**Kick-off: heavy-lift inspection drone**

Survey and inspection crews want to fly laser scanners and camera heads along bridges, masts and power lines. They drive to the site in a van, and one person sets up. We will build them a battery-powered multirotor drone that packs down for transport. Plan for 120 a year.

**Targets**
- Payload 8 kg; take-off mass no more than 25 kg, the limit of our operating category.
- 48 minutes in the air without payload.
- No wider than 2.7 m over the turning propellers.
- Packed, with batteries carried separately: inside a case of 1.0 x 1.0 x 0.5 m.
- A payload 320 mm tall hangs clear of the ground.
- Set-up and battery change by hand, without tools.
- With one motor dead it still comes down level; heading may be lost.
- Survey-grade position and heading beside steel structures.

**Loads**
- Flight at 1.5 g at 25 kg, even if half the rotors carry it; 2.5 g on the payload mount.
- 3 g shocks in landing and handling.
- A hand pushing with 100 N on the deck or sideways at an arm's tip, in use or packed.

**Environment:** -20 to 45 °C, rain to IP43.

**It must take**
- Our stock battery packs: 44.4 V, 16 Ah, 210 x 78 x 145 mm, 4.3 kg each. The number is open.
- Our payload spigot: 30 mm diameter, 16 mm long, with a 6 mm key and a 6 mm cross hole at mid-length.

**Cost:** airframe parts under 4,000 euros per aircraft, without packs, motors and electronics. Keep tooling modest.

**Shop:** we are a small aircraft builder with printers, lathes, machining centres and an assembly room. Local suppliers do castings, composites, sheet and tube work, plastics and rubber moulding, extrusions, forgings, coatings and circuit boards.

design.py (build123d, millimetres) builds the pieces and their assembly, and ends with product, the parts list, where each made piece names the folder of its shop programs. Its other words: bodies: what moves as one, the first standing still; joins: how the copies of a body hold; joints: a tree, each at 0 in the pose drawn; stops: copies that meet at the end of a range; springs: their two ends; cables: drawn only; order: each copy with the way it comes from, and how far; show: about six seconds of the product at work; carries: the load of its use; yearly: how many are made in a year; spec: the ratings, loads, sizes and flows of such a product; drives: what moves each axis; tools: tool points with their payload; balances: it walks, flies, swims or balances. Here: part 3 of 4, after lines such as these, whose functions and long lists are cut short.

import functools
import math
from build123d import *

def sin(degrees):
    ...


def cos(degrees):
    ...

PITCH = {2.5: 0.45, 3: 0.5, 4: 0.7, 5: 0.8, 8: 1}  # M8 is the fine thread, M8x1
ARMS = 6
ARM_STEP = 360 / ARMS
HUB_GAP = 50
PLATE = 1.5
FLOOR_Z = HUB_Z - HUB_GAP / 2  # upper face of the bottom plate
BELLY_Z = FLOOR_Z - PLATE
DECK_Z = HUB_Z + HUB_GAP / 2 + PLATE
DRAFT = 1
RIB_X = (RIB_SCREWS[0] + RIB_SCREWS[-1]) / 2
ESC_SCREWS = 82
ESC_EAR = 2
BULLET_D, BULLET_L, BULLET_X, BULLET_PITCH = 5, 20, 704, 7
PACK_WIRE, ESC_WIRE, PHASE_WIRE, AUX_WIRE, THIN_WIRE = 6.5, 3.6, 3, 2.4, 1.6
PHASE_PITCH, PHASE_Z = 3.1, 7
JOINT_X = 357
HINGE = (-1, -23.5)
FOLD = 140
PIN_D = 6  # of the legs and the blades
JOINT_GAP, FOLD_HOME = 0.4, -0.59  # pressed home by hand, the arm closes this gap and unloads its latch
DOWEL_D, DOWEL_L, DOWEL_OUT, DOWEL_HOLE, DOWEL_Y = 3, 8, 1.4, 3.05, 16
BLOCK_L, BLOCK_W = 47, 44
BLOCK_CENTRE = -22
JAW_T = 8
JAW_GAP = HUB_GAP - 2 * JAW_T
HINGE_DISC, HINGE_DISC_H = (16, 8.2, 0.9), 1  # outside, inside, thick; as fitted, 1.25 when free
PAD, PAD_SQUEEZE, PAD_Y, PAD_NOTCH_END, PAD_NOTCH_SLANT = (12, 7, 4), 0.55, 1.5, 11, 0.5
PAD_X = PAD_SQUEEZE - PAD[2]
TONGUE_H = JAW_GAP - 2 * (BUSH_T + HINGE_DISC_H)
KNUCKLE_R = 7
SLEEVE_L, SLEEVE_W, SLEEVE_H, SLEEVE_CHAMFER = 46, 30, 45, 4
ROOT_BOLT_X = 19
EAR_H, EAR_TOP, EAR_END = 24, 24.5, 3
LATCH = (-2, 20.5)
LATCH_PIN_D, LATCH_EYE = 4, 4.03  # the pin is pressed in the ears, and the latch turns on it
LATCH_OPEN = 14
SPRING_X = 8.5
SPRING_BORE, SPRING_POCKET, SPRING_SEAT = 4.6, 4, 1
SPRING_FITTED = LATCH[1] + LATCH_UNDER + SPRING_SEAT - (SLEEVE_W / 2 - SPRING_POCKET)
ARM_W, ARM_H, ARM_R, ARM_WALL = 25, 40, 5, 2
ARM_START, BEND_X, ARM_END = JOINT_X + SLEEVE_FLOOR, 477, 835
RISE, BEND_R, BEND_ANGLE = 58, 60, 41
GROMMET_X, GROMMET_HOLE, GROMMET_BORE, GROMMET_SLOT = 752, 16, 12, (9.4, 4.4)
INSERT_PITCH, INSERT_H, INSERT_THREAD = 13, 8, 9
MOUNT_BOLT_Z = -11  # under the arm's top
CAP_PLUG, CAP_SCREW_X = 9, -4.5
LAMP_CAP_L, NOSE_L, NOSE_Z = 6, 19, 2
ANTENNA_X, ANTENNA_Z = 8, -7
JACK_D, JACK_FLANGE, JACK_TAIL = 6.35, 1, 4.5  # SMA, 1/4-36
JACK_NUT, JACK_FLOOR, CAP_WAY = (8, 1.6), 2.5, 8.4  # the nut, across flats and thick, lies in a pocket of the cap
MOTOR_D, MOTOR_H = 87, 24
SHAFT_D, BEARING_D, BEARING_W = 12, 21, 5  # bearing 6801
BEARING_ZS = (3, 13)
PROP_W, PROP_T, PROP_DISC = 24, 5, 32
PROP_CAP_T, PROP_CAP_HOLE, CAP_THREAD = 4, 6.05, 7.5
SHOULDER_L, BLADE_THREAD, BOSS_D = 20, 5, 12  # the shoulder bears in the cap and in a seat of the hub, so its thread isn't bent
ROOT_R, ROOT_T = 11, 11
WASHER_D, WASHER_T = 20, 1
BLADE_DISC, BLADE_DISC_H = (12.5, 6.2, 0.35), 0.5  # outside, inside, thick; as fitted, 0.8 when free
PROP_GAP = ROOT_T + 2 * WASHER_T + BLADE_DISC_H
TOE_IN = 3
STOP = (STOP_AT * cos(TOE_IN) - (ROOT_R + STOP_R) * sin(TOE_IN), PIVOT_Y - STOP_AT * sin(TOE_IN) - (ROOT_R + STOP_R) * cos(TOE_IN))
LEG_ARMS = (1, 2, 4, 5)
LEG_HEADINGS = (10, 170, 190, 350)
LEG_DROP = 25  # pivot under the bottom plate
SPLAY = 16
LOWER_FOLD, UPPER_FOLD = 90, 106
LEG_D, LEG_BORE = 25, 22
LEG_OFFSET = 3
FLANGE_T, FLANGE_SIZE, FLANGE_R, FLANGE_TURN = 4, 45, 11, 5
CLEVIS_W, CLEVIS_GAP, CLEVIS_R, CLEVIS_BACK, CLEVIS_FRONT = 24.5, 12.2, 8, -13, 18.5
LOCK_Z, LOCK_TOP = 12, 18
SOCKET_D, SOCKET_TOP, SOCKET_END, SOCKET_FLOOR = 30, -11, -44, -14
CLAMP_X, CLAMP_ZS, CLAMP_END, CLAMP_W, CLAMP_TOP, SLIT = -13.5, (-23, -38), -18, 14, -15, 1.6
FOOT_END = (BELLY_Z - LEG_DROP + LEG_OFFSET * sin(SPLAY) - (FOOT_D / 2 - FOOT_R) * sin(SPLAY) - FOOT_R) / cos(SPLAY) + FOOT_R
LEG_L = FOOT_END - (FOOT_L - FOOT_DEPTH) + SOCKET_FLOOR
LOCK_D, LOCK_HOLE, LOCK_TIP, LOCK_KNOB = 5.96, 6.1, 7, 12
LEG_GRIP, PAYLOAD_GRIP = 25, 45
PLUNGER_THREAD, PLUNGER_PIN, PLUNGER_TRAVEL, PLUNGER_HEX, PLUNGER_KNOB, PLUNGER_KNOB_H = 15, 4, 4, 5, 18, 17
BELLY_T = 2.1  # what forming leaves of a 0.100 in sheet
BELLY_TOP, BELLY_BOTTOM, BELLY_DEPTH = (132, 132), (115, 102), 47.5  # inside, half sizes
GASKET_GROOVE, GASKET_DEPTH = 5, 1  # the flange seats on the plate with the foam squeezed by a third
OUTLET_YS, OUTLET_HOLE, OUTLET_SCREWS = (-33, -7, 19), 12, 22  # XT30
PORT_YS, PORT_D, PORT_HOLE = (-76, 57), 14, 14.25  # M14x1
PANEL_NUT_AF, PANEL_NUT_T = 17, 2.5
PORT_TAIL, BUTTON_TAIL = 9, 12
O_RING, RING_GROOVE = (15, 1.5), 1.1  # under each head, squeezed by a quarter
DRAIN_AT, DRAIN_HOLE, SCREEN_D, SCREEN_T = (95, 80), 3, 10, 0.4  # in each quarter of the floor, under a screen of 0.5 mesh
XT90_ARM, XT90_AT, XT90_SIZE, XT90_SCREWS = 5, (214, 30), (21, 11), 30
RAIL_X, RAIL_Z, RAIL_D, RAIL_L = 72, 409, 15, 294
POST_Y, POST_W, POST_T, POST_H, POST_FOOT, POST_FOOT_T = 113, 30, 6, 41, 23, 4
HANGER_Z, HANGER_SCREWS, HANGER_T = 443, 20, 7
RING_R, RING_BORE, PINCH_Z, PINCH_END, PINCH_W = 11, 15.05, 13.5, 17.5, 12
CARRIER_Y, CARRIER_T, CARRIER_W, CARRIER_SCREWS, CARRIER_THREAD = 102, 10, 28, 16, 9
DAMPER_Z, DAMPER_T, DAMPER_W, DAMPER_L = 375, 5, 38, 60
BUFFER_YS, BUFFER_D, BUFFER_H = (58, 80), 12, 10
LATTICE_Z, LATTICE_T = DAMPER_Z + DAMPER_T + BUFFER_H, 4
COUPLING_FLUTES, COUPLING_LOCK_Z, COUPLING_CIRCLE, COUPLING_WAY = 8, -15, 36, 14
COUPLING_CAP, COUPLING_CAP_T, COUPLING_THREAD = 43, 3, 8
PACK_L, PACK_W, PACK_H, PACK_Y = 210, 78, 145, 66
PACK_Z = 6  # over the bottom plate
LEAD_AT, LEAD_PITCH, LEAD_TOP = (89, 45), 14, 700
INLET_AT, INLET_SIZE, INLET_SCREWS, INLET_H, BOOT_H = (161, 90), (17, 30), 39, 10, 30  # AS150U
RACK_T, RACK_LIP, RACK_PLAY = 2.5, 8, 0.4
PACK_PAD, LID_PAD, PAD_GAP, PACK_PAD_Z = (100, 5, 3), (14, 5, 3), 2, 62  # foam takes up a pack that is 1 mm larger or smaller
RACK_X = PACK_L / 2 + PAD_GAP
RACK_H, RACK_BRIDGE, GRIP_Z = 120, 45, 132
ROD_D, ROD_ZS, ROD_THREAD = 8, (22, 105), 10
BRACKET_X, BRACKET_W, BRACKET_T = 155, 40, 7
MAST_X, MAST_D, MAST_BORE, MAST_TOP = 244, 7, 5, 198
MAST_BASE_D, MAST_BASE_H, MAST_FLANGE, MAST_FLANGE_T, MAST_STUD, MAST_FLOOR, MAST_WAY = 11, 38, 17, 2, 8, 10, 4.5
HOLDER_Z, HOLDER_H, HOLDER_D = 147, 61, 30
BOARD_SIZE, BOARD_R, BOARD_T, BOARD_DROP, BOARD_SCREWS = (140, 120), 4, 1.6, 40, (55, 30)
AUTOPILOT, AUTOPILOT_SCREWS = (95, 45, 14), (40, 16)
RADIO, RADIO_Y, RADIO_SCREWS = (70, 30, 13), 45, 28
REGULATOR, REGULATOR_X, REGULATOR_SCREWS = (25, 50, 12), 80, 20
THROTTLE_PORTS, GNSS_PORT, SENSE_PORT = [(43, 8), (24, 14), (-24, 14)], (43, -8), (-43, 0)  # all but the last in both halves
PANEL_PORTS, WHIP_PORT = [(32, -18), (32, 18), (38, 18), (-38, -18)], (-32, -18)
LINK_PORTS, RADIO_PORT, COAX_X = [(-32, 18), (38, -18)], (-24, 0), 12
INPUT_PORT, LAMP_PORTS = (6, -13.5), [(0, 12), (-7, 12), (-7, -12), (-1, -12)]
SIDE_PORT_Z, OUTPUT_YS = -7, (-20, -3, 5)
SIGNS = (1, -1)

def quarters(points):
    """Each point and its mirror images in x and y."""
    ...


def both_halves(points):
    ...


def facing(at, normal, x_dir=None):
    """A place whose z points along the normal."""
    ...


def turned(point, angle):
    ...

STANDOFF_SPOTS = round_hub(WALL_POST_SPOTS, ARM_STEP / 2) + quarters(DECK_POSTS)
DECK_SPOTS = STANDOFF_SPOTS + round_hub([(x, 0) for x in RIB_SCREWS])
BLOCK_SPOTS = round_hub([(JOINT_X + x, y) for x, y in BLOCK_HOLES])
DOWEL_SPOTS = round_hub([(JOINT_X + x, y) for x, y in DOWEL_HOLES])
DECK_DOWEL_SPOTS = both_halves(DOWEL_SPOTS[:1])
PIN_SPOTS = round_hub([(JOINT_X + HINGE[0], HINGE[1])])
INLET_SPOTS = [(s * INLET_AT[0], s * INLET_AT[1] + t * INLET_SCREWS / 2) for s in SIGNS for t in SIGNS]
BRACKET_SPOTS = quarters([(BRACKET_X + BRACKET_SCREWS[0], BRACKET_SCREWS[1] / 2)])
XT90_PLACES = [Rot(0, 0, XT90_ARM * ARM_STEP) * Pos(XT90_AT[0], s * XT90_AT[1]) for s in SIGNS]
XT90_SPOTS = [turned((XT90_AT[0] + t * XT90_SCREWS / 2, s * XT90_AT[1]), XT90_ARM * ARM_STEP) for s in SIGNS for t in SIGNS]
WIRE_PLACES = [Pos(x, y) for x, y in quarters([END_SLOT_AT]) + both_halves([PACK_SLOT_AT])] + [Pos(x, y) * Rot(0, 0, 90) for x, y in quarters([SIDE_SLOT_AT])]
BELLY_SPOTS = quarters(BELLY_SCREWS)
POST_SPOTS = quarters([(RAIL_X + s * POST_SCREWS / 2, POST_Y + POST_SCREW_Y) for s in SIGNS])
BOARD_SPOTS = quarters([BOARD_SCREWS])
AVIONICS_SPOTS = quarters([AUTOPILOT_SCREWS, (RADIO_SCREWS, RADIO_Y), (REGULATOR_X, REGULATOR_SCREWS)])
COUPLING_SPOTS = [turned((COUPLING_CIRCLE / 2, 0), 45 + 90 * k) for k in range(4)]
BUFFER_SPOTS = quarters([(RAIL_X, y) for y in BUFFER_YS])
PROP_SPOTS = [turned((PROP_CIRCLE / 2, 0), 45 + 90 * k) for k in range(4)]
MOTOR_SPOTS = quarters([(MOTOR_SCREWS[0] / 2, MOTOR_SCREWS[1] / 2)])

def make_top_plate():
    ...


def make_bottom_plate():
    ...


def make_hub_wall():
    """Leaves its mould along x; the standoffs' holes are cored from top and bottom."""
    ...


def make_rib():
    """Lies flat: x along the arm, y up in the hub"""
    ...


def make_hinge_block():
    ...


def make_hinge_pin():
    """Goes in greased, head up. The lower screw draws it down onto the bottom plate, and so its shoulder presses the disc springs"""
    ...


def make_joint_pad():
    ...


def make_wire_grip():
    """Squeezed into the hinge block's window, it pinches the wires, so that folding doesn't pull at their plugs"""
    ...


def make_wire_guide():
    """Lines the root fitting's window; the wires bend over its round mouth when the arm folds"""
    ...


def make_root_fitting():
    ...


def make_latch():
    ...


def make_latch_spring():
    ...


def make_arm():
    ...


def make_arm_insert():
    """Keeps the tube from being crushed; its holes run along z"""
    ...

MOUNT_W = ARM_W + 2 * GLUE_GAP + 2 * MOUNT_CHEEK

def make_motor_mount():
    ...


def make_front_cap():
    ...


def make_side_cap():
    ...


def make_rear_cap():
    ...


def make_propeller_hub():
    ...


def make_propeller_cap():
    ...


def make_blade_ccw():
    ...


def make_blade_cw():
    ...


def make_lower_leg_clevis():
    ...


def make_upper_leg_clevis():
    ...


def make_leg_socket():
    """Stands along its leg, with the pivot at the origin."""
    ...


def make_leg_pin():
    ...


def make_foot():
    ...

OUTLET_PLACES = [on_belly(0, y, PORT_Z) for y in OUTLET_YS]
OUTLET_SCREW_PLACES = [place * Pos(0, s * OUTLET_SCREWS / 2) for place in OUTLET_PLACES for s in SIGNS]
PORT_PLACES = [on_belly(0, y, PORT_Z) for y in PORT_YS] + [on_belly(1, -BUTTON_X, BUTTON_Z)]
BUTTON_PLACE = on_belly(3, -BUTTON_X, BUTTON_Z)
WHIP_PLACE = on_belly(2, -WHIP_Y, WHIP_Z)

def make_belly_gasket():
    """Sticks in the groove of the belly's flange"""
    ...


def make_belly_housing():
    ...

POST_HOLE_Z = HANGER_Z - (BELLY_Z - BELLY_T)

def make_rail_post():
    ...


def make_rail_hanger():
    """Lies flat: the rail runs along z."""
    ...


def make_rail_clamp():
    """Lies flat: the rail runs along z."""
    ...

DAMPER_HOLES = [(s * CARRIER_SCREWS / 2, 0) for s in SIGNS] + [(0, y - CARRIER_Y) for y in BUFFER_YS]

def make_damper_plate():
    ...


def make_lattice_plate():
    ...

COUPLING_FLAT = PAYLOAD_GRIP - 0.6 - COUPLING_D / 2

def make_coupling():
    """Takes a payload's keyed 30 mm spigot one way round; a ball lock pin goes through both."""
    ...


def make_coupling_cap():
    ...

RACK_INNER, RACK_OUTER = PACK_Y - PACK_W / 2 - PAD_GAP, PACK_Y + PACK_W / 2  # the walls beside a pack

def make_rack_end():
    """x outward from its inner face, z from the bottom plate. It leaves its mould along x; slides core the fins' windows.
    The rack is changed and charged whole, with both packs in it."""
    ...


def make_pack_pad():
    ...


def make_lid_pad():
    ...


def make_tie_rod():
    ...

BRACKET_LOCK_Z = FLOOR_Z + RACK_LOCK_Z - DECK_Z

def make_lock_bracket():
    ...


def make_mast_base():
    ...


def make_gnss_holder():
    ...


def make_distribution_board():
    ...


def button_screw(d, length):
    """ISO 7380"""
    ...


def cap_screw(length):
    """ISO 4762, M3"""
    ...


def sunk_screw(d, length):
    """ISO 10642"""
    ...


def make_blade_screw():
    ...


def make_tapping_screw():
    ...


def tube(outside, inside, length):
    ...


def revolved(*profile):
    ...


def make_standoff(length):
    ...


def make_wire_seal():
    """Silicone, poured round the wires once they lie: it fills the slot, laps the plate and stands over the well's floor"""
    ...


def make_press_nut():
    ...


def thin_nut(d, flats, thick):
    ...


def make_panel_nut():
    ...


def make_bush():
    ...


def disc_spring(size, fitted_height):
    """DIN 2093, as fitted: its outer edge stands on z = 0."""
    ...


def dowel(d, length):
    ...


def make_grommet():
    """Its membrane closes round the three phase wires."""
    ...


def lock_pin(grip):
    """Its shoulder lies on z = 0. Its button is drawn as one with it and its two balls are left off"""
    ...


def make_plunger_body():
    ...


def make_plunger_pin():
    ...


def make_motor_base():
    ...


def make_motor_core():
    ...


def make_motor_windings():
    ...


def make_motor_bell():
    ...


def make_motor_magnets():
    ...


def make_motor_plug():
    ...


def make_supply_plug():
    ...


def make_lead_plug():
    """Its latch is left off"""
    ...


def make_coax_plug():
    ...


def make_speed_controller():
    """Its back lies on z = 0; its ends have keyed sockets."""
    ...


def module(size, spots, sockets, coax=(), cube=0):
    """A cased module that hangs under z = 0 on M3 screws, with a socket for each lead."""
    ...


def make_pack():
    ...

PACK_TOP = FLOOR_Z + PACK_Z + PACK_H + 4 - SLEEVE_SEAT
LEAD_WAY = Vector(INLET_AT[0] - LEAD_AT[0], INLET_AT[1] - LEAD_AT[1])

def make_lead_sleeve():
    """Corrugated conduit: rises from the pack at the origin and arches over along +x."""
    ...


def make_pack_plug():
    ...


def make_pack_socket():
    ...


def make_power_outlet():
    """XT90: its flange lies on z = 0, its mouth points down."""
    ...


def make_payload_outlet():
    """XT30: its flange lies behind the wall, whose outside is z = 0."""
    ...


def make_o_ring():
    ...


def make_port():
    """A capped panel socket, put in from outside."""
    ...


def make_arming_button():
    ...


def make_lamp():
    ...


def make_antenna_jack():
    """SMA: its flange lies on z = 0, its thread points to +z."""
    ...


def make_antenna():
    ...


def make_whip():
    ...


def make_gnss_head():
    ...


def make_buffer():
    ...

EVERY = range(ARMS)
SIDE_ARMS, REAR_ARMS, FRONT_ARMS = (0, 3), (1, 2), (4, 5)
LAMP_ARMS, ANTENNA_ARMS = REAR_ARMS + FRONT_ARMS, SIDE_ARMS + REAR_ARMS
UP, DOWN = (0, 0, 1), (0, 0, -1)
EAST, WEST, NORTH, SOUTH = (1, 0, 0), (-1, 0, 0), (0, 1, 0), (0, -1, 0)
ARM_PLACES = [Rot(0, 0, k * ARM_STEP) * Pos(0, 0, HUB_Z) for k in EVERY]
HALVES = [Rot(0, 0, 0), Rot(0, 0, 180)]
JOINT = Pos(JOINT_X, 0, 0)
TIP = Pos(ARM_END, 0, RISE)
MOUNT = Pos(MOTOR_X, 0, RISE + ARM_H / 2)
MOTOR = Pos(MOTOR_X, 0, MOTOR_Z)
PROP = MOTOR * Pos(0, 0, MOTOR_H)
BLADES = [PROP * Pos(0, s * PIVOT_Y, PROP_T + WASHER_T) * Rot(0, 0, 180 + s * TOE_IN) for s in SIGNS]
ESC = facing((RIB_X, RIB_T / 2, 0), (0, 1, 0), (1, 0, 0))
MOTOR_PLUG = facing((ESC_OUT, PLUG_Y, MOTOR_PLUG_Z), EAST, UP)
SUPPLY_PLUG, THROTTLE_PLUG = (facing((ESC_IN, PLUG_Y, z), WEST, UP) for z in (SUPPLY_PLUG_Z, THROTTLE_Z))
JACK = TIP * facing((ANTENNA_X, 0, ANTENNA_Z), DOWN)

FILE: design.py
SPRING = JOINT * facing((LATCH[0] + SPRING_X, SLEEVE_W / 2 - SPRING_POCKET, 0), (0, 1, 0))
LEG_PLACES = [Pos(*turned((JOINT_X + BLOCK_CENTRE, 0), k * ARM_STEP), BELLY_Z - LEG_DROP) * Rot(0, 0, heading) for k, heading in zip(LEG_ARMS, LEG_HEADINGS)]
SOCKET = Rot(0, -SPLAY, 0)
BELLY = Pos(0, 0, BELLY_Z)
CORNERS = quarters([(1, 1)])
POSTS = [Pos(sx * RAIL_X, sy * POST_Y, BELLY_Z - BELLY_T) * HALVES[sy < 0] for sx, sy in CORNERS]
HANGERS = [Pos(sx * RAIL_X, sy * (POST_Y + POST_T + HANGER_T / 2), RAIL_Z) * HALVES[sx < 0] * Rot(90, 0, 0) for sx, sy in CORNERS]
CLAMPS = [Pos(sx * RAIL_X, sy * CARRIER_Y, RAIL_Z) * HALVES[sx < 0] * Rot(90, 0, 0) for sx, sy in CORNERS]
DAMPERS = [Pos(sx * RAIL_X, sy * CARRIER_Y, DAMPER_Z) * HALVES[sy < 0] for sx, sy in CORNERS]
LEG_LOCKS = [leg * facing((0, -CLEVIS_W / 2, LOCK_Z), (0, -1, 0)) for leg in LEG_PLACES]
PLUNGERS = [half * facing((BRACKET_X + PLUNGER_THREAD, 0, DECK_Z + BRACKET_LOCK_Z), EAST) for half in HALVES]
PAYLOAD_LOCK = facing((0, COUPLING_FLAT, LATTICE_Z + COUPLING_LOCK_Z), (0, 1, 0))
LEADS = [half * Pos(-LEAD_AT[0], s * LEAD_PITCH / 2 - LEAD_AT[1], PACK_TOP) * Rot(0, 0, 180 + math.degrees(math.atan2(LEAD_WAY.Y, LEAD_WAY.X))) for half in HALVES for s in SIGNS]
MASTS = [half * Pos(MAST_X, 0, DECK_Z) for half in HALVES]
BOARD_Z = BELLY_Z - BOARD_DROP
SUNK = 0.05
PACK_PAD_PLACES = [facing((sx * RACK_X, sy * PACK_Y, FLOOR_Z + PACK_PAD_Z), (-sx, 0, 0), UP) for sx, sy in CORNERS]
PAD_REACH = RACK_LIP - PACK_PAD[1] / 2  # from the rack end's plate to the middle of a pad on one of its drafted lips
PACK_PAD_PLACES += [facing((sx * (RACK_X - PAD_REACH), sy * (RACK_INNER - PAD_REACH * sin(DRAFT)), FLOOR_Z + PACK_PAD_Z), (-sx * sin(DRAFT), sy * cos(DRAFT), 0), UP) for sx, sy in CORNERS]
LID_PAD_PLACES = [facing((sx * (RACK_X - PAD_REACH), sy * (RACK_BRIDGE - LID_PAD[0] / 2), FLOOR_Z + PACK_Z + PACK_H + PAD_GAP + PAD_REACH * sin(DRAFT)), (-sx * sin(DRAFT), 0, -cos(DRAFT)), NORTH)
                  for sx, sy in CORNERS]

def under(size, spots):
    return [facing((x, y, -size[2]), DOWN, EAST) for x, y in spots]


def beside(size, side, ys=(0,)):
    return [facing((side * size[0] / 2, y, SIDE_PORT_Z), (side, 0, 0), NORTH) for y in ys]


PILOT_SOCKETS = under(AUTOPILOT, both_halves([*THROTTLE_PORTS, GNSS_PORT]) + [SENSE_PORT, *PANEL_PORTS, *LINK_PORTS]) + beside(AUTOPILOT, 1) + beside(AUTOPILOT, -1)
RADIO_SOCKETS, RADIO_COAX, PILOT_COAX = under(RADIO, [RADIO_PORT]), under(RADIO, quarters([(COAX_X, 0)])), under(AUTOPILOT, [WHIP_PORT])
AVIONICS_SOCKETS = under(REGULATOR, [INPUT_PORT]) + beside(REGULATOR, -1)
PAYLOAD_SOCKETS = AVIONICS_SOCKETS + under(REGULATOR, LAMP_PORTS) + beside(REGULATOR, 1, OUTPUT_YS)
RADIOS, REGULATORS = ([BELLY * half * Pos(*at) for half in HALVES] for at in ((0, RADIO_Y), (REGULATOR_X, 0)))
PANEL_BACKS = [BELLY * place * facing((0, 0, -tail), DOWN, EAST) for place, tail in (*((place, PORT_TAIL) for place in PORT_PLACES), (BUTTON_PLACE, BUTTON_TAIL))]
# Each plug, with the unit that it goes into
MODULE_PLUGS = [(name, at * place) for name, at, places in (
    ("Autopilot-1", BELLY, PILOT_SOCKETS), ("Data radio-1", RADIOS[0], RADIO_SOCKETS), ("Control radio-1", RADIOS[1], RADIO_SOCKETS),
    ("Payload regulator-1", REGULATORS[0], PAYLOAD_SOCKETS), ("Avionics regulator-1", REGULATORS[1], AVIONICS_SOCKETS)) for place in places]
COAX_PLUGS = [(name, at * place) for name, at, places in (
    ("Autopilot-1", BELLY, PILOT_COAX), ("Data radio-1", RADIOS[0], RADIO_COAX), ("Control radio-1", RADIOS[1], RADIO_COAX)) for place in places]


def on_arms(*places, arms=EVERY):
    return [ARM_PLACES[k] * place for k in arms for place in places]


def on_legs(*places):
    return [leg * place for leg in LEG_PLACES for place in places]


def from_above(spots, z):
    return [Pos(x, y, z) for x, y in spots]


def from_below(spots, z):
    return [facing((x, y, z), DOWN) for x, y in spots]


def across(spots, half):
    """Screws from both sides: all from +y, then all from -y."""
    return [facing((x, s * half, z), (0, s, 0)) for s in SIGNS for x, z in spots]


def block_spots(arms):
    return [spot for k in arms for spot in BLOCK_SPOTS[4 * k:4 * k + 4]]


if __name__ == "__main__":
    m3 = {length: button_screw(3, length) for length in (6, 8, 10, 12, 14)}
    m4 = {length: button_screw(4, length) for length in (6, 8, 10, 12)}
    wall, rib, esc, standoff, press_nut = make_hub_wall(), make_rib(), make_speed_controller(), make_standoff(HUB_GAP), make_press_nut()
    motor_plug, supply_plug, lead_plug, coax_plug = make_motor_plug(), make_supply_plug(), make_lead_plug(), make_coax_plug()
    bullet, seal, panel_nut, screen = tube(BULLET_D, PHASE_WIRE, BULLET_L), make_wire_seal(), make_panel_nut(), revolved((0, 0), (SCREEN_D / 2, 0), (SCREEN_D / 2, SCREEN_T), (0, SCREEN_T))
    block, root, hinge_pin, bush = make_hinge_block(), make_root_fitting(), make_hinge_pin(), make_bush()
    block_dowel, hinge_disc, joint_pad, wire_grip, guide = dowel(DOWEL_D, DOWEL_L), disc_spring(HINGE_DISC, HINGE_DISC_H), make_joint_pad(), make_wire_grip(), make_wire_guide()
    latch, latch_pin, spring = make_latch(), dowel(LATCH_PIN_D, EAR_H), make_latch_spring()
    arm, insert, grommet, mount = make_arm(), make_arm_insert(), make_grommet(), make_motor_mount()
    front_cap, side_cap, rear_cap, cap_fixing = make_front_cap(), make_side_cap(), make_rear_cap(), make_tapping_screw()
    lamp, jack, jack_nut, antenna, o_ring = make_lamp(), make_antenna_jack(), thin_nut(JACK_D, *JACK_NUT), make_antenna(), make_o_ring()
    motor_base, core, windings, bell, magnets = make_motor_base(), make_motor_core(), make_motor_windings(), make_motor_bell(), make_motor_magnets()
    outer_ring, inner_ring, motor_screw = tube(BEARING_D, 15, BEARING_W), tube(14.8, SHAFT_D, BEARING_W), sunk_screw(4, 8)
    prop_hub, prop_cap, prop_screw, blade_screw = make_propeller_hub(), make_propeller_cap(), cap_screw(10), make_blade_screw()
    blade_ccw, blade_cw, washer, blade_disc = make_blade_ccw(), make_blade_cw(), tube(WASHER_D, PIN_D + 0.2, WASHER_T), disc_spring(BLADE_DISC, BLADE_DISC_H)
    lower_clevis, upper_clevis, pack_pad, lid_pad = make_lower_leg_clevis(), make_upper_leg_clevis(), make_pack_pad(), make_lid_pad()
    socket, leg_pin, leg, foot = make_leg_socket(), make_leg_pin(), tube(LEG_D, LEG_BORE, LEG_L), make_foot()
    leg_lock, plunger_body, plunger_pin = lock_pin(LEG_GRIP), make_plunger_body(), make_plunger_pin()
    post, hanger, clamp, damper, buffer = make_rail_post(), make_rail_hanger(), make_rail_clamp(), make_damper_plate(), make_buffer()
    rail, clamp_screw, buffer_screw = tube(RAIL_D, RAIL_D - 3, RAIL_L), sunk_screw(3, 12), sunk_screw(3, 8)
    rack_end, rod, bracket, pack, sleeve = make_rack_end(), make_tie_rod(), make_lock_bracket(), make_pack(), make_lead_sleeve()
    plug, inlet, power_outlet, outlet, outlet_screw, port = make_pack_plug(), make_pack_socket(), make_power_outlet(), make_payload_outlet(), button_screw(2.5, 6), make_port()
    mast_base, fine_nut, mast, holder, head = make_mast_base(), thin_nut(8, 13, 4), tube(MAST_D, MAST_BORE, MAST_TOP - MAST_FLOOR), make_gnss_holder(), make_gnss_head()
    board_post, radio = make_standoff(BOARD_DROP), module(RADIO, quarters([(RADIO_SCREWS, 0)]), RADIO_SOCKETS, RADIO_COAX)
    assembly = Compound(children=[
        BELLY * make_bottom_plate(),  # Bottom plate-1
        Pos(0, 0, DECK_Z - PLATE) * make_top_plate(),  # Top plate-1
        *[p * wall for p in on_arms(Rot(0, 0, ARM_STEP / 2))],  # Hub wall
        *[p * standoff for p in from_above(STANDOFF_SPOTS, FLOOR_Z)],  # Standoff
        *[p * rib for p in on_arms(Pos(RIB_X, 0, 0) * Rot(90, 0, 0))],  # Rib
        *[p * esc for p in on_arms(ESC)],  # Speed controller
        *[p * motor_plug for p in on_arms(MOTOR_PLUG)],  # Motor plug
        *[p * supply_plug for p in on_arms(SUPPLY_PLUG)],  # Supply plug
        *[p * lead_plug for p in on_arms(THROTTLE_PLUG)],  # Throttle plug
        *[p * m3[8] for p in on_arms(*[ESC * Pos(s * ESC_SCREWS / 2, 0, ESC_EAR) for s in SIGNS])],  # Controller screw
        *[p * m3[6] for p in from_above(DECK_SPOTS, DECK_Z) + from_below(DECK_SPOTS, BELLY_Z)],  # Plate screw
        *[p * press_nut for p in from_above(BELLY_SPOTS + POST_SPOTS, FLOOR_Z)],  # Press nut
        *[Pos(0, 0, FLOOR_Z) * p * seal for p in WIRE_PLACES],  # Wire seal
        *[p * block for p in on_arms(JOINT)],  # Hinge block
        *[p * m4[8] for p in from_above(BLOCK_SPOTS, DECK_Z) + from_below(block_spots(SIDE_ARMS), BELLY_Z)],  # Block screw
        *[p * block_dowel for p in from_above(DOWEL_SPOTS, FLOOR_Z - DOWEL_OUT) + from_below(DECK_DOWEL_SPOTS, DECK_Z - PLATE + DOWEL_OUT)],  # Block dowel
        *[p * joint_pad for p in on_arms(*[JOINT * facing((PAD_X, PAD_Y, s * (HUB_GAP - JAW_T) / 2), EAST, NORTH) for s in SIGNS])],  # Joint pad
        *[p * wire_grip for p in on_arms(JOINT * facing((-BLOCK_L, 0, 0), EAST, NORTH))],  # Wire grip
        *[p * hinge_pin for p in on_arms(JOINT * facing((*HINGE, 0), DOWN))],  # Hinge pin
        *[p * m4[8] for p in from_above(PIN_SPOTS, DECK_Z) + from_below(PIN_SPOTS, BELLY_Z)],  # Hinge screw
        *[p * hinge_disc for p in on_arms(*[JOINT * Pos(*HINGE, z) for z in (JAW_GAP / 2 - HINGE_DISC_H, -JAW_GAP / 2)])],  # Hinge disc spring
        *[p * root for p in on_arms(JOINT)],  # Root fitting
        *[p * guide for p in on_arms(JOINT * facing((HINGE[0] - KNUCKLE_R, 0, 0), WEST, NORTH))],  # Wire guide
        *[p * bush for p in on_arms(*[JOINT * facing((*HINGE, s * TONGUE_H / 2), (0, 0, s)) for s in SIGNS])],  # Hinge bush
        *[p * latch for p in on_arms(JOINT * Pos(*LATCH))],  # Latch
        *[p * latch_pin for p in on_arms(JOINT * Pos(*LATCH, -EAR_H / 2))],  # Latch pin
        *[p * spring for p in on_arms(SPRING)],  # Latch spring
        *[p * arm for p in on_arms(Pos(ARM_START, 0, 0))],  # Arm
        *[p * insert for p in on_arms(JOINT * Pos(ROOT_BOLT_X + INSERT_PITCH, 0, 0) * Rot(90, 0, 0), MOUNT * Pos(0, 0, MOUNT_BOLT_Z) * Rot(90, 0, 0))],  # Arm insert
        *[p * m4[10] for p in on_arms(*across([(JOINT_X + ROOT_BOLT_X + k * INSERT_PITCH, 0) for k in range(2)], SLEEVE_W / 2))],  # Root screw
        *[p * grommet for p in on_arms(Pos(GROMMET_X, 0, RISE + ARM_H / 2))],  # Grommet
        *[p * bullet for p in on_arms(*[facing((BULLET_X, k * BULLET_PITCH, RISE + PHASE_Z), EAST) for k in (-1, 0, 1)])],  # Phase connector
        *[p * mount for p in on_arms(MOUNT)],  # Motor mount
        *[p * m4[12] for p in on_arms(*[MOUNT * q for q in across([(s * INSERT_PITCH, MOUNT_BOLT_Z) for s in SIGNS], MOUNT_W / 2)])],  # Mount screw
        *[p * front_cap for p in on_arms(TIP, arms=FRONT_ARMS)],  # Front cap
        *[p * side_cap for p in on_arms(TIP, arms=SIDE_ARMS)],  # Side cap
        *[p * rear_cap for p in on_arms(TIP, arms=REAR_ARMS)],  # Rear cap
        *[p * cap_fixing for p in on_arms(*[TIP * q for q in across([(CAP_SCREW_X, 0)], ARM_W / 2)])],  # Tip screw
        *[p * lamp for p in on_arms(TIP * facing((LAMP_CAP_L, 0, 0), (1, 0, 0)), arms=FRONT_ARMS)],  # Red lamp
        *[p * lamp for p in on_arms(TIP * facing((NOSE_L, 0, NOSE_Z), (1, 0, 0)), arms=REAR_ARMS)],  # Green lamp
        *[p * jack for p in on_arms(JACK, arms=ANTENNA_ARMS) + [BELLY * WHIP_PLACE]],  # Antenna jack
        *[p * jack_nut for p in on_arms(TIP * Pos(ANTENNA_X, 0, ANTENNA_Z + JACK_FLOOR), arms=ANTENNA_ARMS) + [BELLY * WHIP_PLACE * Pos(0, 0, -BELLY_T - JACK_NUT[1])]],  # Jack nut
        *[p * antenna for p in on_arms(JACK * Pos(0, 0, JACK_FLANGE), arms=ANTENNA_ARMS)],  # Antenna
        *[p * motor_base for p in on_arms(MOTOR)],  # Motor base
        *[p * core for p in on_arms(MOTOR)],  # Motor core
        *[p * windings for p in on_arms(MOTOR)],  # Motor windings
        *[p * outer_ring for p in on_arms(*[MOTOR * Pos(0, 0, z) for z in BEARING_ZS])],  # Motor bearing outer ring
        *[p * inner_ring for p in on_arms(*[MOTOR * Pos(0, 0, z) for z in BEARING_ZS])],  # Motor bearing inner ring
        *[p * bell for p in on_arms(MOTOR)],  # Motor bell
        *[p * magnets for p in on_arms(MOTOR)],  # Motor magnets
        *[p * motor_screw for p in on_arms(*[MOUNT * q for q in from_below(MOTOR_SPOTS, SUNK)])],  # Motor screw
        *[p * prop_hub for p in on_arms(PROP)],  # Propeller hub
        *[p * prop_screw for p in on_arms(*[PROP * q for q in from_above(PROP_SPOTS, PROP_T)])],  # Propeller screw
        *[p * washer for p in on_arms(*[b * Pos(0, 0, z) for z in (-WASHER_T, ROOT_T) for b in BLADES])],  # Blade washer
        *[p * blade_ccw for p in on_arms(*BLADES, arms=EVERY[::2])],  # Blade CCW
        *[p * blade_cw for p in on_arms(*BLADES, arms=EVERY[1::2])],  # Blade CW
        *[p * blade_disc for p in on_arms(*[b * Pos(0, 0, ROOT_T + WASHER_T) for b in BLADES])],  # Blade disc spring
        *[p * prop_cap for p in on_arms(PROP * Pos(0, 0, PROP_T + PROP_GAP))],  # Propeller cap
        *[p * m3[10] for p in on_arms(*[PROP * Pos(0, s * STOP[1], PROP_T + PROP_GAP + PROP_CAP_T) for s in SIGNS])],  # Propeller cap screw
        *[p * blade_screw for p in on_arms(*[b * Pos(0, 0, PROP_GAP - WASHER_T + PROP_CAP_T) for b in BLADES])],  # Blade screw
        *[p * lower_clevis for p in LEG_PLACES[1::2]],  # Lower leg clevis
        *[p * upper_clevis for p in LEG_PLACES[::2]],  # Upper leg clevis
        *[p * m4[12] for p in from_below(block_spots(LEG_ARMS), BELLY_Z - FLANGE_T)],  # Clevis screw
        *[p * leg_pin for p in on_legs(Rot(90, 0, 0))],  # Leg pin
        *[p * m4[6] for p in on_legs(*across([(0, 0)], CLEVIS_W / 2))],  # Leg pin screw
        *[p * socket for p in on_legs(SOCKET)],  # Leg socket
        *[p * m3[14] for p in on_legs(*[SOCKET * facing((CLAMP_X, -CLAMP_W / 2, z), (0, -1, 0)) for z in CLAMP_ZS])],  # Socket screw
        *[p * leg for p in on_legs(SOCKET * Pos(LEG_OFFSET, 0, SOCKET_FLOOR - LEG_L))],  # Leg tube
        *[p * foot for p in on_legs(SOCKET * Pos(LEG_OFFSET, 0, -FOOT_END))],  # Foot
        *[p * leg_lock for p in LEG_LOCKS],  # Leg lock pin
        PAYLOAD_LOCK * lock_pin(PAYLOAD_GRIP),  # Payload lock pin-1
        *[p * plunger_body for p in PLUNGERS],  # Plunger body
        *[p * plunger_pin for p in PLUNGERS],  # Plunger pin
        *[p * Pos(0, 0, BRACKET_T - PLUNGER_THREAD) * fine_nut for p in PLUNGERS],  # Plunger nut
        *[p * board_post for p in from_above(BOARD_SPOTS, BOARD_Z)],  # Board standoff
        Pos(0, 0, BOARD_Z - BOARD_T) * make_distribution_board(),  # Distribution board-1
        BELLY * module(AUTOPILOT, quarters([AUTOPILOT_SCREWS]), PILOT_SOCKETS, PILOT_COAX, cube=17),  # Autopilot-1
        RADIOS[0] * radio,  # Data radio-1
        RADIOS[1] * radio,  # Control radio-1
        REGULATORS[0] * module(REGULATOR, quarters([(0, REGULATOR_SCREWS)]), PAYLOAD_SOCKETS),  # Payload regulator-1
        REGULATORS[1] * module(REGULATOR, quarters([(0, REGULATOR_SCREWS)]), AVIONICS_SOCKETS),  # Avionics regulator-1
        *[p * lead_plug for _, p in MODULE_PLUGS],  # Module plug
        *[p * coax_plug for _, p in COAX_PLUGS],  # Coax plug
        *[p * lead_plug for p in PANEL_BACKS],  # Panel plug
        *[p * m3[6] for p in from_above(BOARD_SPOTS + AVIONICS_SPOTS, FLOOR_Z) + from_below(BOARD_SPOTS, BOARD_Z - BOARD_T)],  # Avionics screw
        *[Pos(0, 0, FLOOR_Z) * p * power_outlet for p in XT90_PLACES],  # Power outlet
        *[p * m3[6] for p in from_below(XT90_SPOTS, BELLY_Z) + from_above(INLET_SPOTS, DECK_Z)],  # Connector screw
        BELLY * make_belly_housing(),  # Belly housing-1
        BELLY * Pos(0, 0, -GASKET_DEPTH) * make_belly_gasket(),  # Belly gasket-1
        *[p * screen for p in from_above(quarters([DRAIN_AT]), BELLY_Z - BELLY_DEPTH)],  # Drain screen
        *[p * m3[6] for p in from_below(BELLY_SPOTS, BELLY_Z - BELLY_T)],  # Belly screw
        *[BELLY * p * outlet for p in OUTLET_PLACES],  # Payload outlet
        *[BELLY * p * outlet_screw for p in OUTLET_SCREW_PLACES],  # Outlet screw
        *[BELLY * p * port for p in PORT_PLACES],  # Data port
        BELLY * BUTTON_PLACE * make_arming_button(),  # Arming button-1
        *[BELLY * p * facing((0, 0, -BELLY_T), DOWN, (0, 1, 0)) * panel_nut for p in PORT_PLACES + [BUTTON_PLACE]],  # Panel nut
        *[BELLY * p * Pos(0, 0, RING_GROOVE / 2) * o_ring for p in PORT_PLACES + [BUTTON_PLACE]],  # Panel ring
        BELLY * WHIP_PLACE * Pos(0, 0, JACK_FLANGE) * make_whip(),  # Whip antenna-1
        *[p * post for p in POSTS],  # Rail post
        *[p * m3[10] for p in from_below(POST_SPOTS, BELLY_Z - BELLY_T - POST_FOOT_T)],  # Post screw
        *[p * hanger for p in HANGERS],  # Rail hanger
        *[p * facing((s * HANGER_SCREWS / 2, POST_T + HANGER_T, POST_HOLE_Z), (0, 1, 0)) * m4[12] for p in POSTS for s in SIGNS],  # Hanger screw
        *[facing((s * RAIL_X, -RAIL_L / 2, RAIL_Z), (0, 1, 0)) * rail for s in SIGNS],  # Rail
        *[p * clamp for p in CLAMPS],  # Rail clamp
        *[p * facing((PINCH_W / 2, way * PINCH_Z, 0), (1, 0, 0)) * m3[12] for rings, way in ((HANGERS, -1), (CLAMPS, 1)) for p in rings],  # Pinch screw
        *[p * damper for p in DAMPERS],  # Damper plate
        *[p * q * clamp_screw for p in DAMPERS for q in from_below(DAMPER_HOLES[:2], SUNK)],  # Damper screw
        *[p * q * buffer_screw for p in DAMPERS for q in from_below(DAMPER_HOLES[2:], SUNK)],  # Buffer screw
        *[p * buffer for p in from_above(BUFFER_SPOTS, DAMPER_Z + DAMPER_T)],  # Buffer
        Pos(0, 0, LATTICE_Z) * make_lattice_plate(),  # Lattice plate-1
        *[p * m3[8] for p in from_above(BUFFER_SPOTS, LATTICE_Z + LATTICE_T)],  # Lattice screw
        Pos(0, 0, LATTICE_Z) * make_coupling(),  # Coupling-1
        Pos(0, 0, LATTICE_Z + LATTICE_T) * make_coupling_cap(),  # Coupling cap-1
        *[p * m3[14] for p in from_above(COUPLING_SPOTS, LATTICE_Z + LATTICE_T + COUPLING_CAP_T)],  # Coupling screw
        *[h * Pos(BRACKET_X, 0, DECK_Z) * bracket for h in HALVES],  # Lock bracket
        *[p * m4[10] for p in from_below(BRACKET_SPOTS, DECK_Z - PLATE)],  # Bracket screw
        *[h * Pos(-INLET_AT[0], -INLET_AT[1], DECK_Z) * inlet for h in HALVES],  # Pack socket
        *[h * Pos(RACK_X, 0, FLOOR_Z) * rack_end for h in HALVES],  # Rack end
        *[p * pack_pad for p in PACK_PAD_PLACES],  # Pack pad
        *[p * lid_pad for p in LID_PAD_PLACES],  # Lid pad
        *[facing((0, 0, FLOOR_Z + z), (1, 0, 0)) * rod for z in ROD_ZS],  # Tie rod
        *[h * facing((RACK_X + RACK_T, 0, FLOOR_Z + z), (1, 0, 0)) * m4[10] for h in HALVES for z in ROD_ZS],  # Rod screw
        *[h * Pos(0, -PACK_Y, FLOOR_Z + PACK_Z) * pack for h in HALVES],  # Pack
        *[p * sleeve for p in LEADS],  # Lead sleeve
        *[h * Pos(-INLET_AT[0], -INLET_AT[1], DECK_Z + INLET_H) * plug for h in HALVES],  # Pack plug
        *[p * mast_base for p in MASTS],  # Mast base
        *[p * Pos(0, 0, -PLATE - 4) * Rot(0, 0, 90) * fine_nut for p in MASTS],  # Mast nut
        *[p * Pos(0, 0, MAST_FLOOR) * mast for p in MASTS],  # Mast
        *[p * Pos(0, 0, HOLDER_Z) * holder for p in MASTS],  # GNSS holder
        *[p * Pos(0, 0, HOLDER_Z + HOLDER_H) * head for p in MASTS],  # GNSS head
    ])


# The product

def copies(name, count, k=0):
    """The names of the k-th lot of so many copies."""
    return [f"{name}-{k * count + i + 1}" for i in range(count)]


def one(name, k=0):
    return f"{name}-{k + 1}"


def spot(place, *point):
    return [round(v, 3) for v in (place * Pos(*point or (0, 0, 0))).position]


def way(place, *direction):
    return [round(v, 6) for v in (place * Pos(*direction)).position - place.position]


def put(names, direction=None, travel=30):
    names = [names] if isinstance(names, str) else names
    return {"put": names, "from": list(direction), "travel": travel} if direction else {"put": names}


def thread(d, start, end, male=False, pitch=None):
    return {"male": male, "d": d, "pitch": pitch or PITCH[d], "from": list(start), "to": list(end)}


def upright(d, spots, z0, z1):
    return [thread(d, (x, y, z0), (x, y, z1)) for x, y in spots]


def made(name, material, finish):
    return {name: {"folder": name.lower().replace(" ", "_"), "material": material, "finish": finish}}


def bought(name, material, finish, grams, threads=None, **more):
    return {"bought": name, "material": material, "finish": finish, "grams": grams, **({"threads": threads} if threads else {}), **more}


AL6061, AL7075, STAINLESS = "aluminium 6061-T6", "aluminium 7075-T6", "stainless steel 304"
ANODISED, CARBON, NYLON, BLACK, YELLOW = "black anodised", "#202124 plastic", "#26272a plastic", "black plastic", "#e8b81c plastic"
MOTOR_NAME = "brushless outrunner motor 8108, 100 KV, 50 V, 40 A peak, shaft 12"
PACK_NAME = "smart lithium-ion battery pack 12S 44.4 V 16 Ah with protection board, thermistor, sleeved leads and AS150U plug"
PLUNGER_NAME = "index plunger M8x1, pin 4, travel 4, with rest position"
LEAD_PLUG_NAME = "keyed latching lead plug with crimped contacts, 5 A"
SMA_PITCH = 0.706
# Every screw that goes into metal gets medium threadlocker.
# The belly, post and outlet screws go in dry, with a nylon locking patch: the liquid would craze the housing that they pass.
SCREWS = {"ISO7380 M3x6": ["Plate screw", "Avionics screw", "Connector screw", "Belly screw"], "ISO7380 M3x8": ["Controller screw", "Lattice screw"],
          "ISO7380 M3x10": ["Post screw", "Propeller cap screw"], "ISO7380 M3x12": ["Pinch screw"], "ISO7380 M3x14": ["Socket screw", "Coupling screw"],
          "ISO7380 M4x6": ["Leg pin screw"], "ISO7380 M4x8": ["Block screw", "Hinge screw"], "ISO7380 M4x10": ["Root screw", "Bracket screw", "Rod screw"],
          "ISO7380 M4x12": ["Mount screw", "Hanger screw", "Clevis screw"], "ISO7380 M2.5x6": ["Outlet screw"],
          "ISO10642 M4x8": ["Motor screw"], "ISO10642 M3x12": ["Damper screw"], "ISO10642 M3x8": ["Buffer screw"], "ISO4762 M3x10": ["Propeller screw"],
          "TAPPING 2.9x8": ["Tip screw"], "CLINCH M3": ["Press nut"], "ISO4035 M8x1": ["Mast nut", "Plunger nut"], "ISO2338 3x8": ["Block dowel"], "ISO2338 4x24": ["Latch pin"]}

pieces = {name: {"bought": size, "finish": "stainless steel"} for size, names in SCREWS.items() for name in names}

for material, finish, names in (
        (AL7075, ANODISED, ["Top plate"]), (AL6061, ANODISED, ["Bottom plate", "Lattice plate"]),
        ("PA12", NYLON, ["Front cap", "Side cap", "Rear cap", "GNSS holder", "Wire guide"]), ("PA6-GF30", NYLON, ["Rack end"]), ("ASA", NYLON, ["Hub wall"]),
        (AL7075, ANODISED, ["Hinge block", "Root fitting", "Propeller hub", "Propeller cap", "Lower leg clevis", "Upper leg clevis", "Leg socket"]),
        (AL6061, ANODISED, ["Rib", "Arm insert", "Motor mount", "Rail post", "Rail hanger", "Rail clamp", "Damper plate", "Coupling", "Coupling cap", "Lock bracket", "Tie rod", "Mast base"]),
        (AL6061, ANODISED, ["Arm"]), (STAINLESS, "stainless steel", ["Latch spring"]), ("alloy steel 42CrMo4", "zinc steel", ["Leg pin", "Hinge pin"]), ("brass C360", "brass", ["Latch"]),
        ("rubber EPDM", "black rubber", ["Foot", "Joint pad", "Wire grip"]), ("foam", "black rubber", ["Pack pad", "Lid pad", "Belly gasket"]),  # closed-cell EPDM foam with an adhesive back
        ("ASA", CARBON, ["Belly housing"]), ("FR4", "green", ["Distribution board"])):
    for name in names:
        pieces |= made(name, material, finish)
pieces |= {
    "Standoff": bought("hexagon aluminium standoff M3 x 50, 4.5 across flats, female-female", "aluminium", ANODISED, 1.7, upright(3, [(0, 0)], 0, HUB_GAP)),
    "Board standoff": bought("hexagon aluminium standoff M3 x 40, 4.5 across flats, female-female", "aluminium", ANODISED, 1.4, upright(3, [(0, 0)], 0, BOARD_DROP)),
    "Hinge bush": bought("flanged plain bush 8 x 10 x 9.5, flange 15, wrapped bronze CuSn8, greased", "phosphor bronze", "bronze", 3),
    "Hinge disc spring": bought("disc spring DIN 2093 A, 16 x 8.2 x 0.9, 1010 N", "spring steel 51CrV4", "zinc steel", 1.05),
    "Blade disc spring": bought("disc spring DIN 2093 C, 12.5 x 6.2 x 0.35, 150 N", "spring steel 51CrV4", "blackened steel", 0.25),
    "Wire seal": bought("neutral-cure silicone sealant, 3 ml", "silicone", "black rubber", 3.5),
    "Drain screen": bought("self-adhesive screen disc 10 mm, 0.5 mm mesh", "stainless steel mesh", "stainless steel", 0.1),
    "Grommet": bought("rubber membrane grommet for a 16 mm hole, 2 mm panel", "rubber EPDM", "black rubber", 0.9),
    "Motor base": bought(MOTOR_NAME, "aluminium 7075", ANODISED, 42, upright(4, MOTOR_SPOTS, 0, 6)),
    "Motor core": bought(MOTOR_NAME, "silicon steel", "blackened steel", 72),
    "Motor windings": bought(MOTOR_NAME, "copper", "copper", 58),
    "Motor bearing outer ring": bought(MOTOR_NAME, "bearing steel", "steel", 4.2),
    "Motor bearing inner ring": bought(MOTOR_NAME, "bearing steel", "steel", 1.8),
    "Motor bell": bought(MOTOR_NAME, "aluminium and steel", ANODISED, 52, upright(3, PROP_SPOTS, MOTOR_H, BEARING_ZS[1] + BEARING_W + 0.6)),
    "Motor magnets": bought(MOTOR_NAME, "neodymium magnet", "nickel", 22),
    "Blade CCW": bought("folding carbon propeller blade 29.2 x 9.2 inch, anticlockwise, of a balanced pair", "carbon fibre", "#151517 paint", 45),
    "Blade CW": bought("folding carbon propeller blade 29.2 x 9.2 inch, clockwise, of a balanced pair", "carbon fibre", "#151517 paint", 45),
    "Blade washer": bought("ptfe washer 6.2 x 20 x 1", "PTFE", "dark grey plastic", 0.6),
    "Blade screw": bought("low-head shoulder screw 6 x 20, M5 x 5, 12.9", "alloy steel", "blackened steel", 6.5,
                          [thread(5, (0, 0, -SHOULDER_L), (0, 0, -SHOULDER_L - BLADE_THREAD), male=True)]),
    "Speed controller": bought("three-phase brushless speed controller 60 A for 12S to 14S, with 100 V transistors and soft start, in a sealed finned case", "aluminium", ANODISED, 74),
    "Motor plug": bought("keyed three-pole power plug MR60, 3.5 mm contacts, 60 A", "PA6 and brass", YELLOW, 4.5),
    "Supply plug": bought("keyed two-pole power plug XT60, 60 A", "PA6 and brass", YELLOW, 3.5),
    "Phase connector": bought("pair of 3.5 mm bullet connectors in a sleeve, 60 A", "brass", BLACK, 1.5),
    **{name: bought(LEAD_PLUG_NAME, "PA6 and brass", "white plastic", 0.15) for name in ("Throttle plug", "Module plug", "Panel plug")},
    "Coax plug": bought("MMCX snap-on plug, 50 ohm", "brass", "brass", 0.3),
    "Autopilot": bought("autopilot with three IMUs, on a carrier with ADS-B receiver and two redundant supply inputs, 5.3 V 3 W", "aluminium and ABS", "orange plastic", 75, upright(3, quarters([AUTOPILOT_SCREWS]), 0, -6)),
    "Data radio": bought("data radio module 2.4 GHz, two antenna ports, 12 V 4 W", "aluminium", ANODISED, 60, upright(3, quarters([(RADIO_SCREWS, 0)]), 0, -6)),
    "Control radio": bought("telemetry and control radio module 902-928 MHz, two antenna ports, 12 V 3 W", "aluminium", ANODISED, 40, upright(3, quarters([(RADIO_SCREWS, 0)]), 0, -6)),
    "Payload regulator": bought("DC-DC converter module, up to 100 V in, 5.3 V, 12 V and 24 V out, each output current-limited, 120 W", "aluminium", "aluminium", 45, upright(3, quarters([(0, REGULATOR_SCREWS)]), 0, -6)),
    "Avionics regulator": bought("DC-DC converter module, up to 100 V in, 5.3 V and 12 V out, 50 W", "aluminium", "aluminium", 35, upright(3, quarters([(0, REGULATOR_SCREWS)]), 0, -6)),
    "Red lamp": bought("LED navigation lamp 13 mm, red, 12 V 0.3 W", "PC", "#f0283c plastic", 1.5),
    "Green lamp": bought("LED navigation lamp 13 mm, green, 12 V 0.3 W", "PC", "#58e03c plastic", 1.5),
    "Antenna jack": bought("SMA bulkhead jack, 50 ohm", "brass", "brass", 3,
                           [thread(JACK_D, (0, 0, a), (0, 0, b), True, SMA_PITCH) for a, b in ((JACK_FLANGE, JACK_FLANGE + 6), (0, -JACK_TAIL))]),
    "Jack nut": bought("thin panel nut 1/4-36, hexagon 8, 1.6 thick, brass", "brass", "brass", 0.35, [thread(JACK_D, (0, 0, 0), (0, 0, JACK_NUT[1]), False, SMA_PITCH)]),
    "Antenna": bought("dipole antenna 168 mm, SMA", "ABS", BLACK, 20, [thread(JACK_D, (0, 0, 0), (0, 0, 7), False, SMA_PITCH)]),
    "Whip antenna": bought("ADS-B whip antenna 1090 MHz, SMA", "ABS", BLACK, 9, [thread(JACK_D, (0, 0, 0), (0, 0, 7), False, SMA_PITCH)]),
    "GNSS head": bought("RTK GNSS receiver with compass, CAN, 5 V 0.5 W", "ABS", "#2c2d30 plastic", 49),
    "Mast": bought("carbon fibre tube 7 x 5, 188 long", "carbon fibre", CARBON, 5.5),
    "Leg tube": bought(f"carbon fibre tube 25 x 22, {LEG_L:.0f} long", "carbon fibre", CARBON, 77),
    "Rail": bought("carbon fibre tube 15 x 12, 294 long", "carbon fibre", CARBON, 29),
    "Buffer": bought("rubber buffer mount 12 x 10 M3, two tapped holes", "rubber on steel bushes", "black rubber", 3, upright(3, [(0, 0)], 0, 4) + upright(3, [(0, 0)], BUFFER_H, BUFFER_H - 4.6)),
    "Leg lock pin": bought("ball lock pin 6 x 25, brass knob, stainless, 16 kN double shear", STAINLESS, "brass", 14),
    "Payload lock pin": bought("ball lock pin 6 x 45, black knob, stainless, 16 kN double shear", STAINLESS, "blackened steel", 14),
    "Plunger body": bought(PLUNGER_NAME, "zinc steel", "blackened steel", 6, [thread(8, (0, 0, 0), (0, 0, -PLUNGER_THREAD), male=True)]),
    "Plunger pin": bought(PLUNGER_NAME, "steel pin, blackened, with a PA6 knob", BLACK, 6),
    "Pack": bought(PACK_NAME, "lithium cells in an ABS case", "#1e1f22 plastic", 4220),
    "Lead sleeve": bought(PACK_NAME, "PA6", BLACK, 25, flexible=True),
    "Pack plug": bought(PACK_NAME, "PA6", BLACK, 30),
    "Pack socket": bought("anti-spark panel socket AS150U, 70 A steady, 140 A peak", "PA6 and brass", YELLOW, 20, upright(3, quarters([(0, INLET_SCREWS / 2)]), -PLATE, -PLATE - 5)),
    "Power outlet": bought("panel socket XT90, 48 V, with two M3 nuts in its flange", "PA6 and brass", YELLOW, 12, upright(3, quarters([(XT90_SCREWS / 2, 0)]), 0, 4)),
    "Payload outlet": bought("panel socket XT30, 15 A, with two M2.5 nuts in its flange", "PA6 and brass", BLACK, 4, upright(2.5, quarters([(0, OUTLET_SCREWS / 2)]), -BELLY_T, -BELLY_T - 4)),
    "Data port": bought("capped panel socket M14x1 for USB, Ethernet or CAN", "PA6", BLACK, 6, [thread(PORT_D, (0, 0, 0), (0, 0, -9), True, 1)]),
    "Arming button": bought("sealed push button M14x1, arming and stop switch, 5 V", "PA6", BLACK, 5, [thread(PORT_D, (0, 0, 0), (0, 0, -12), True, 1)]),
    "Panel ring": {"bought": "ORING 15x1.5", "finish": "black rubber"},
    "Panel nut": bought("thin panel nut M14x1, hexagon 17, 2.5 thick, brass", "brass", "nickel", 2.26, [thread(PORT_D, (0, 0, 0), (0, 0, PANEL_NUT_T), False, 1)]),
}

bodies, joints, joins, stops, springs, drives, order = {"frame": []}, [], [], [], [], [], []
FOLDS, LATCHES, ROTORS = ([f"{name} {k + 1}" for k in EVERY] for name in ("fold", "latch", "rotor"))
BLADE_JOINTS = [f"blade {k + 1}{side}" for k in EVERY for side in "ab"]
SPREAD = 90 + TOE_IN
STOWED = [22 * (-1, 1)[k % 2] for k in EVERY]  # the folded blades are turned in before an arm is folded
FIRST_STAGE = 75  # any arm swings so far with the others out; the six then nest in three more rounds, to 110, to 130 and to their stops


def tip_of(k):
    """An arm's cap, and its lamp, jack, nut and antenna if it has them."""
    cap, lamp = next((one(cap, arms.index(k)), lamp and one(lamp, arms.index(k)))
                     for arms, cap, lamp in ((SIDE_ARMS, "Side cap", None), (REAR_ARMS, "Rear cap", "Green lamp"), (FRONT_ARMS, "Front cap", "Red lamp")) if k in arms)
    return cap, lamp, *(one(name, ANTENNA_ARMS.index(k)) if k in ANTENNA_ARMS else None for name in ("Antenna jack", "Jack nut", "Antenna"))


def dowels_of(k):
    """Two locate each hinge block on the bottom plate; on the side arms a third locates the top plate."""
    return copies("Block dowel", 2, k) + ([one("Block dowel", len(DOWEL_SPOTS) + SIDE_ARMS.index(k))] if k in SIDE_ARMS else [])


for k, at in enumerate(ARM_PLACES):
    n = k + 1
    out, back, left, right = (way(at, *v) for v in ((1, 0, 0), (-1, 0, 0), (0, 1, 0), (0, -1, 0)))
    cap_, lamp_, jack_, nut_, antenna_ = tip_of(k)
    root_, block_, latch_, arm_, hub_ = (one(name, k) for name in ("Root fitting", "Hinge block", "Latch", "Arm", "Propeller hub"))
    bushes, inserts, root_screws, mount_screws = copies("Hinge bush", 2, k), copies("Arm insert", 2, k), copies("Root screw", 4, k), copies("Mount screw", 4, k)
    tip_screws, washers, blades = copies("Tip screw", 2, k), copies("Blade washer", 4, k), copies(("Blade CCW", "Blade CW")[k % 2], 2, k // 2)
    stator = [one("Motor base", k), one("Motor core", k), one("Motor windings", k), *copies("Motor bearing outer ring", 2, k)]
    rotor = [one("Motor bell", k), one("Motor magnets", k), *copies("Motor bearing inner ring", 2, k)]
    pads, bullets = copies("Joint pad", 2, k), copies("Phase connector", 3, k)
    bodies[f"arm {n}"] = [arm_, root_, *bushes, one("Latch pin", k), one("Latch spring", k), one("Wire guide", k), *bullets, *inserts, *root_screws, one("Grommet", k), one("Motor mount", k), *mount_screws,
                          *filter(None, tip_of(k)), *tip_screws, *stator, *copies("Motor screw", 4, k)]
    bodies[LATCHES[k]] = [latch_]
    bodies[ROTORS[k]] = [*rotor, hub_, *copies("Propeller screw", 4, k), *washers, *copies("Blade disc spring", 2, k), one("Propeller cap", k),
                         *copies("Propeller cap screw", 2, k), *copies("Blade screw", 2, k)]
    following = (k - 1) % ARMS
    joints += [
        {"name": FOLDS[k], "type": "hinge", "on": "frame", "moves": f"arm {n}", "at": spot(at * JOINT, *HINGE, 0), "axis": DOWN, "range": [FOLD_HOME, FOLD],
         "after": {LATCHES[k]: LATCH_OPEN, LATCHES[following]: LATCH_OPEN, FOLDS[following]: FIRST_STAGE, ROTORS[k]: STOWED[k], ROTORS[following]: STOWED[following]}, "holds_by": [latch_, block_]},
        {"name": LATCHES[k], "type": "hinge", "on": f"arm {n}", "moves": LATCHES[k], "at": spot(at * JOINT, *LATCH, 0), "axis": DOWN, "range": [0, LATCH_OPEN]},
        {"name": ROTORS[k], "type": "hinge", "on": f"arm {n}", "moves": ROTORS[k], "at": spot(at * MOTOR), "axis": (UP, DOWN)[k % 2]}]
    stops += [{"joint": FOLDS[k], "at": end, "between": [root_, block_]} for end in (FOLD_HOME, FOLD)]
    stops += [{"joint": LATCHES[k], "at": 0, "between": [latch_, block_]}, {"joint": LATCHES[k], "at": LATCH_OPEN, "between": [latch_, root_]}]
    springs.append({"copy": one("Latch spring", k), "from": [f"arm {n}", spot(at * SPRING)], "to": [LATCHES[k], spot(at * SPRING, 0, 0, SPRING_FITTED)]})
    drives.append({"joint": ROTORS[k], "by": [stator[0], rotor[0]], "rated": 1.9, "peak": 3.8, "speed": 4440 * 6})
    for name, blade_, washer_, place, axis in zip(BLADE_JOINTS[2 * k:], blades, washers[2:], BLADES, (DOWN, UP)):
        bodies[name] = [blade_]
        joints.append({"name": name, "type": "hinge", "on": ROTORS[k], "moves": name, "at": spot(at * place), "axis": axis, "range": [0, 2 * SPREAD], "holds_by": [washer_, blade_]})
        stops += [{"joint": name, "at": end, "between": [blade_, hub_]} for end in (0, 2 * SPREAD)]
    joins += [[one("Latch pin", k), root_, "press"], [arm_, root_, "glue"], [one("Wire guide", k), root_, "glue"], [one("Grommet", k), arm_, "snap"]]
    joins += [[name, block_, "glue"] for name in (*pads, one("Wire grip", k))] + [[name, block_, "press"] for name in dowels_of(k)]
    joins += [[name, root_, "press"] for name in bushes] + [[name, arm_, "glue"] for name in inserts] + ([[lamp_, cap_, "glue"]] if lamp_ else [])
    joins += [[one(name, k), one("Speed controller", k), "press"] for name in ("Motor plug", "Supply plug", "Throttle plug")]  # their sprung contacts grip, and they pull out by hand
    order += [
        {"group": f"block {n}", "steps": [put(block_), put(dowels_of(k)[:2], DOWN, 10), *[put(name, UP, 10) for name in dowels_of(k)[2:]], put(pads, out, 10), put(one("Wire grip", k), back, 10)]},
        {"group": f"root {n}", "steps": [put(root_), put(bushes[0], UP, 12), put(bushes[1], DOWN, 12), put(one("Wire guide", k), back, 12), put(one("Latch spring", k), left, 20),
                                         put(latch_, left, 20), put(one("Latch pin", k), UP, 40)]},
        {"group": f"motor {n}", "steps": [put(stator + rotor), put(one("Motor mount", k), DOWN, 10), put(copies("Motor screw", 4, k), DOWN)]},
        {"group": f"tip {n}", "steps": [put(cap_), *([put(lamp_, out, 10)] if lamp_ else []),
                                        *([{"put": [nut_], "path": [[0, 0, 7], way(at, -30, 0, 0)]}, put(jack_, DOWN, 25)] if jack_ else [])]},
        {"group": f"boom {n}", "steps": [
            put(arm_), put(inserts[0], back, 50), put(bullets, out, ARM_END - BULLET_X), put(inserts[1], out, 45), put(one("Grommet", k), UP, 10), put(f"@root {n}", back, 45),
            put(root_screws[:2], left, 15), put(root_screws[2:], right, 15), put(f"@motor {n}", UP), put(mount_screws[:2], left, 15), put(mount_screws[2:], right, 15),
            put(f"@tip {n}", out, 40), put(tip_screws[0], left, 10), put(tip_screws[1], right, 10), *([put(antenna_, DOWN, 20)] if antenna_ else [])]},
        {"group": f"rib {n}", "steps": [put(one("Rib", k)), put(one("Speed controller", k), left, 10), put(copies("Controller screw", 2, k), left)]}]

LEGS, LEG_FOLDS = [f"leg {k + 1}" for k in range(4)], [UPPER_FOLD, LOWER_FOLD] * 2
CLEVISES = [one(f"{kind} leg clevis", k) for k in range(2) for kind in ("Upper", "Lower")]
LOCKS, RACK_LOCKS = [f"leg lock {k + 1}" for k in range(4)], ["rack lock 1", "rack lock 2"]
for name, pin, seat, at, grip in [*((LOCKS[k], one("Leg lock pin", k), CLEVISES[k], LEG_LOCKS[k], LEG_GRIP) for k in range(4)),
                                  ("payload lock", "Payload lock pin-1", "Coupling-1", PAYLOAD_LOCK, PAYLOAD_GRIP)]:
    bodies[name] = [pin]
    joints.append({"name": name, "type": "slide", "on": "frame", "moves": name, "at": spot(at), "axis": way(at, *UP), "range": [0, grip + LOCK_TIP],
                   "comes_out": True})  # its balls keep it in until its button is pressed
    stops.append({"joint": name, "at": 0, "between": [pin, seat]})
for k, (name, at) in enumerate(zip(RACK_LOCKS, PLUNGERS)):
    bodies[name] = [one("Plunger pin", k)]
    joints.append({"name": name, "type": "slide", "on": "frame", "moves": name, "at": spot(at), "axis": way(at, *UP), "range": [0, PLUNGER_TRAVEL]})
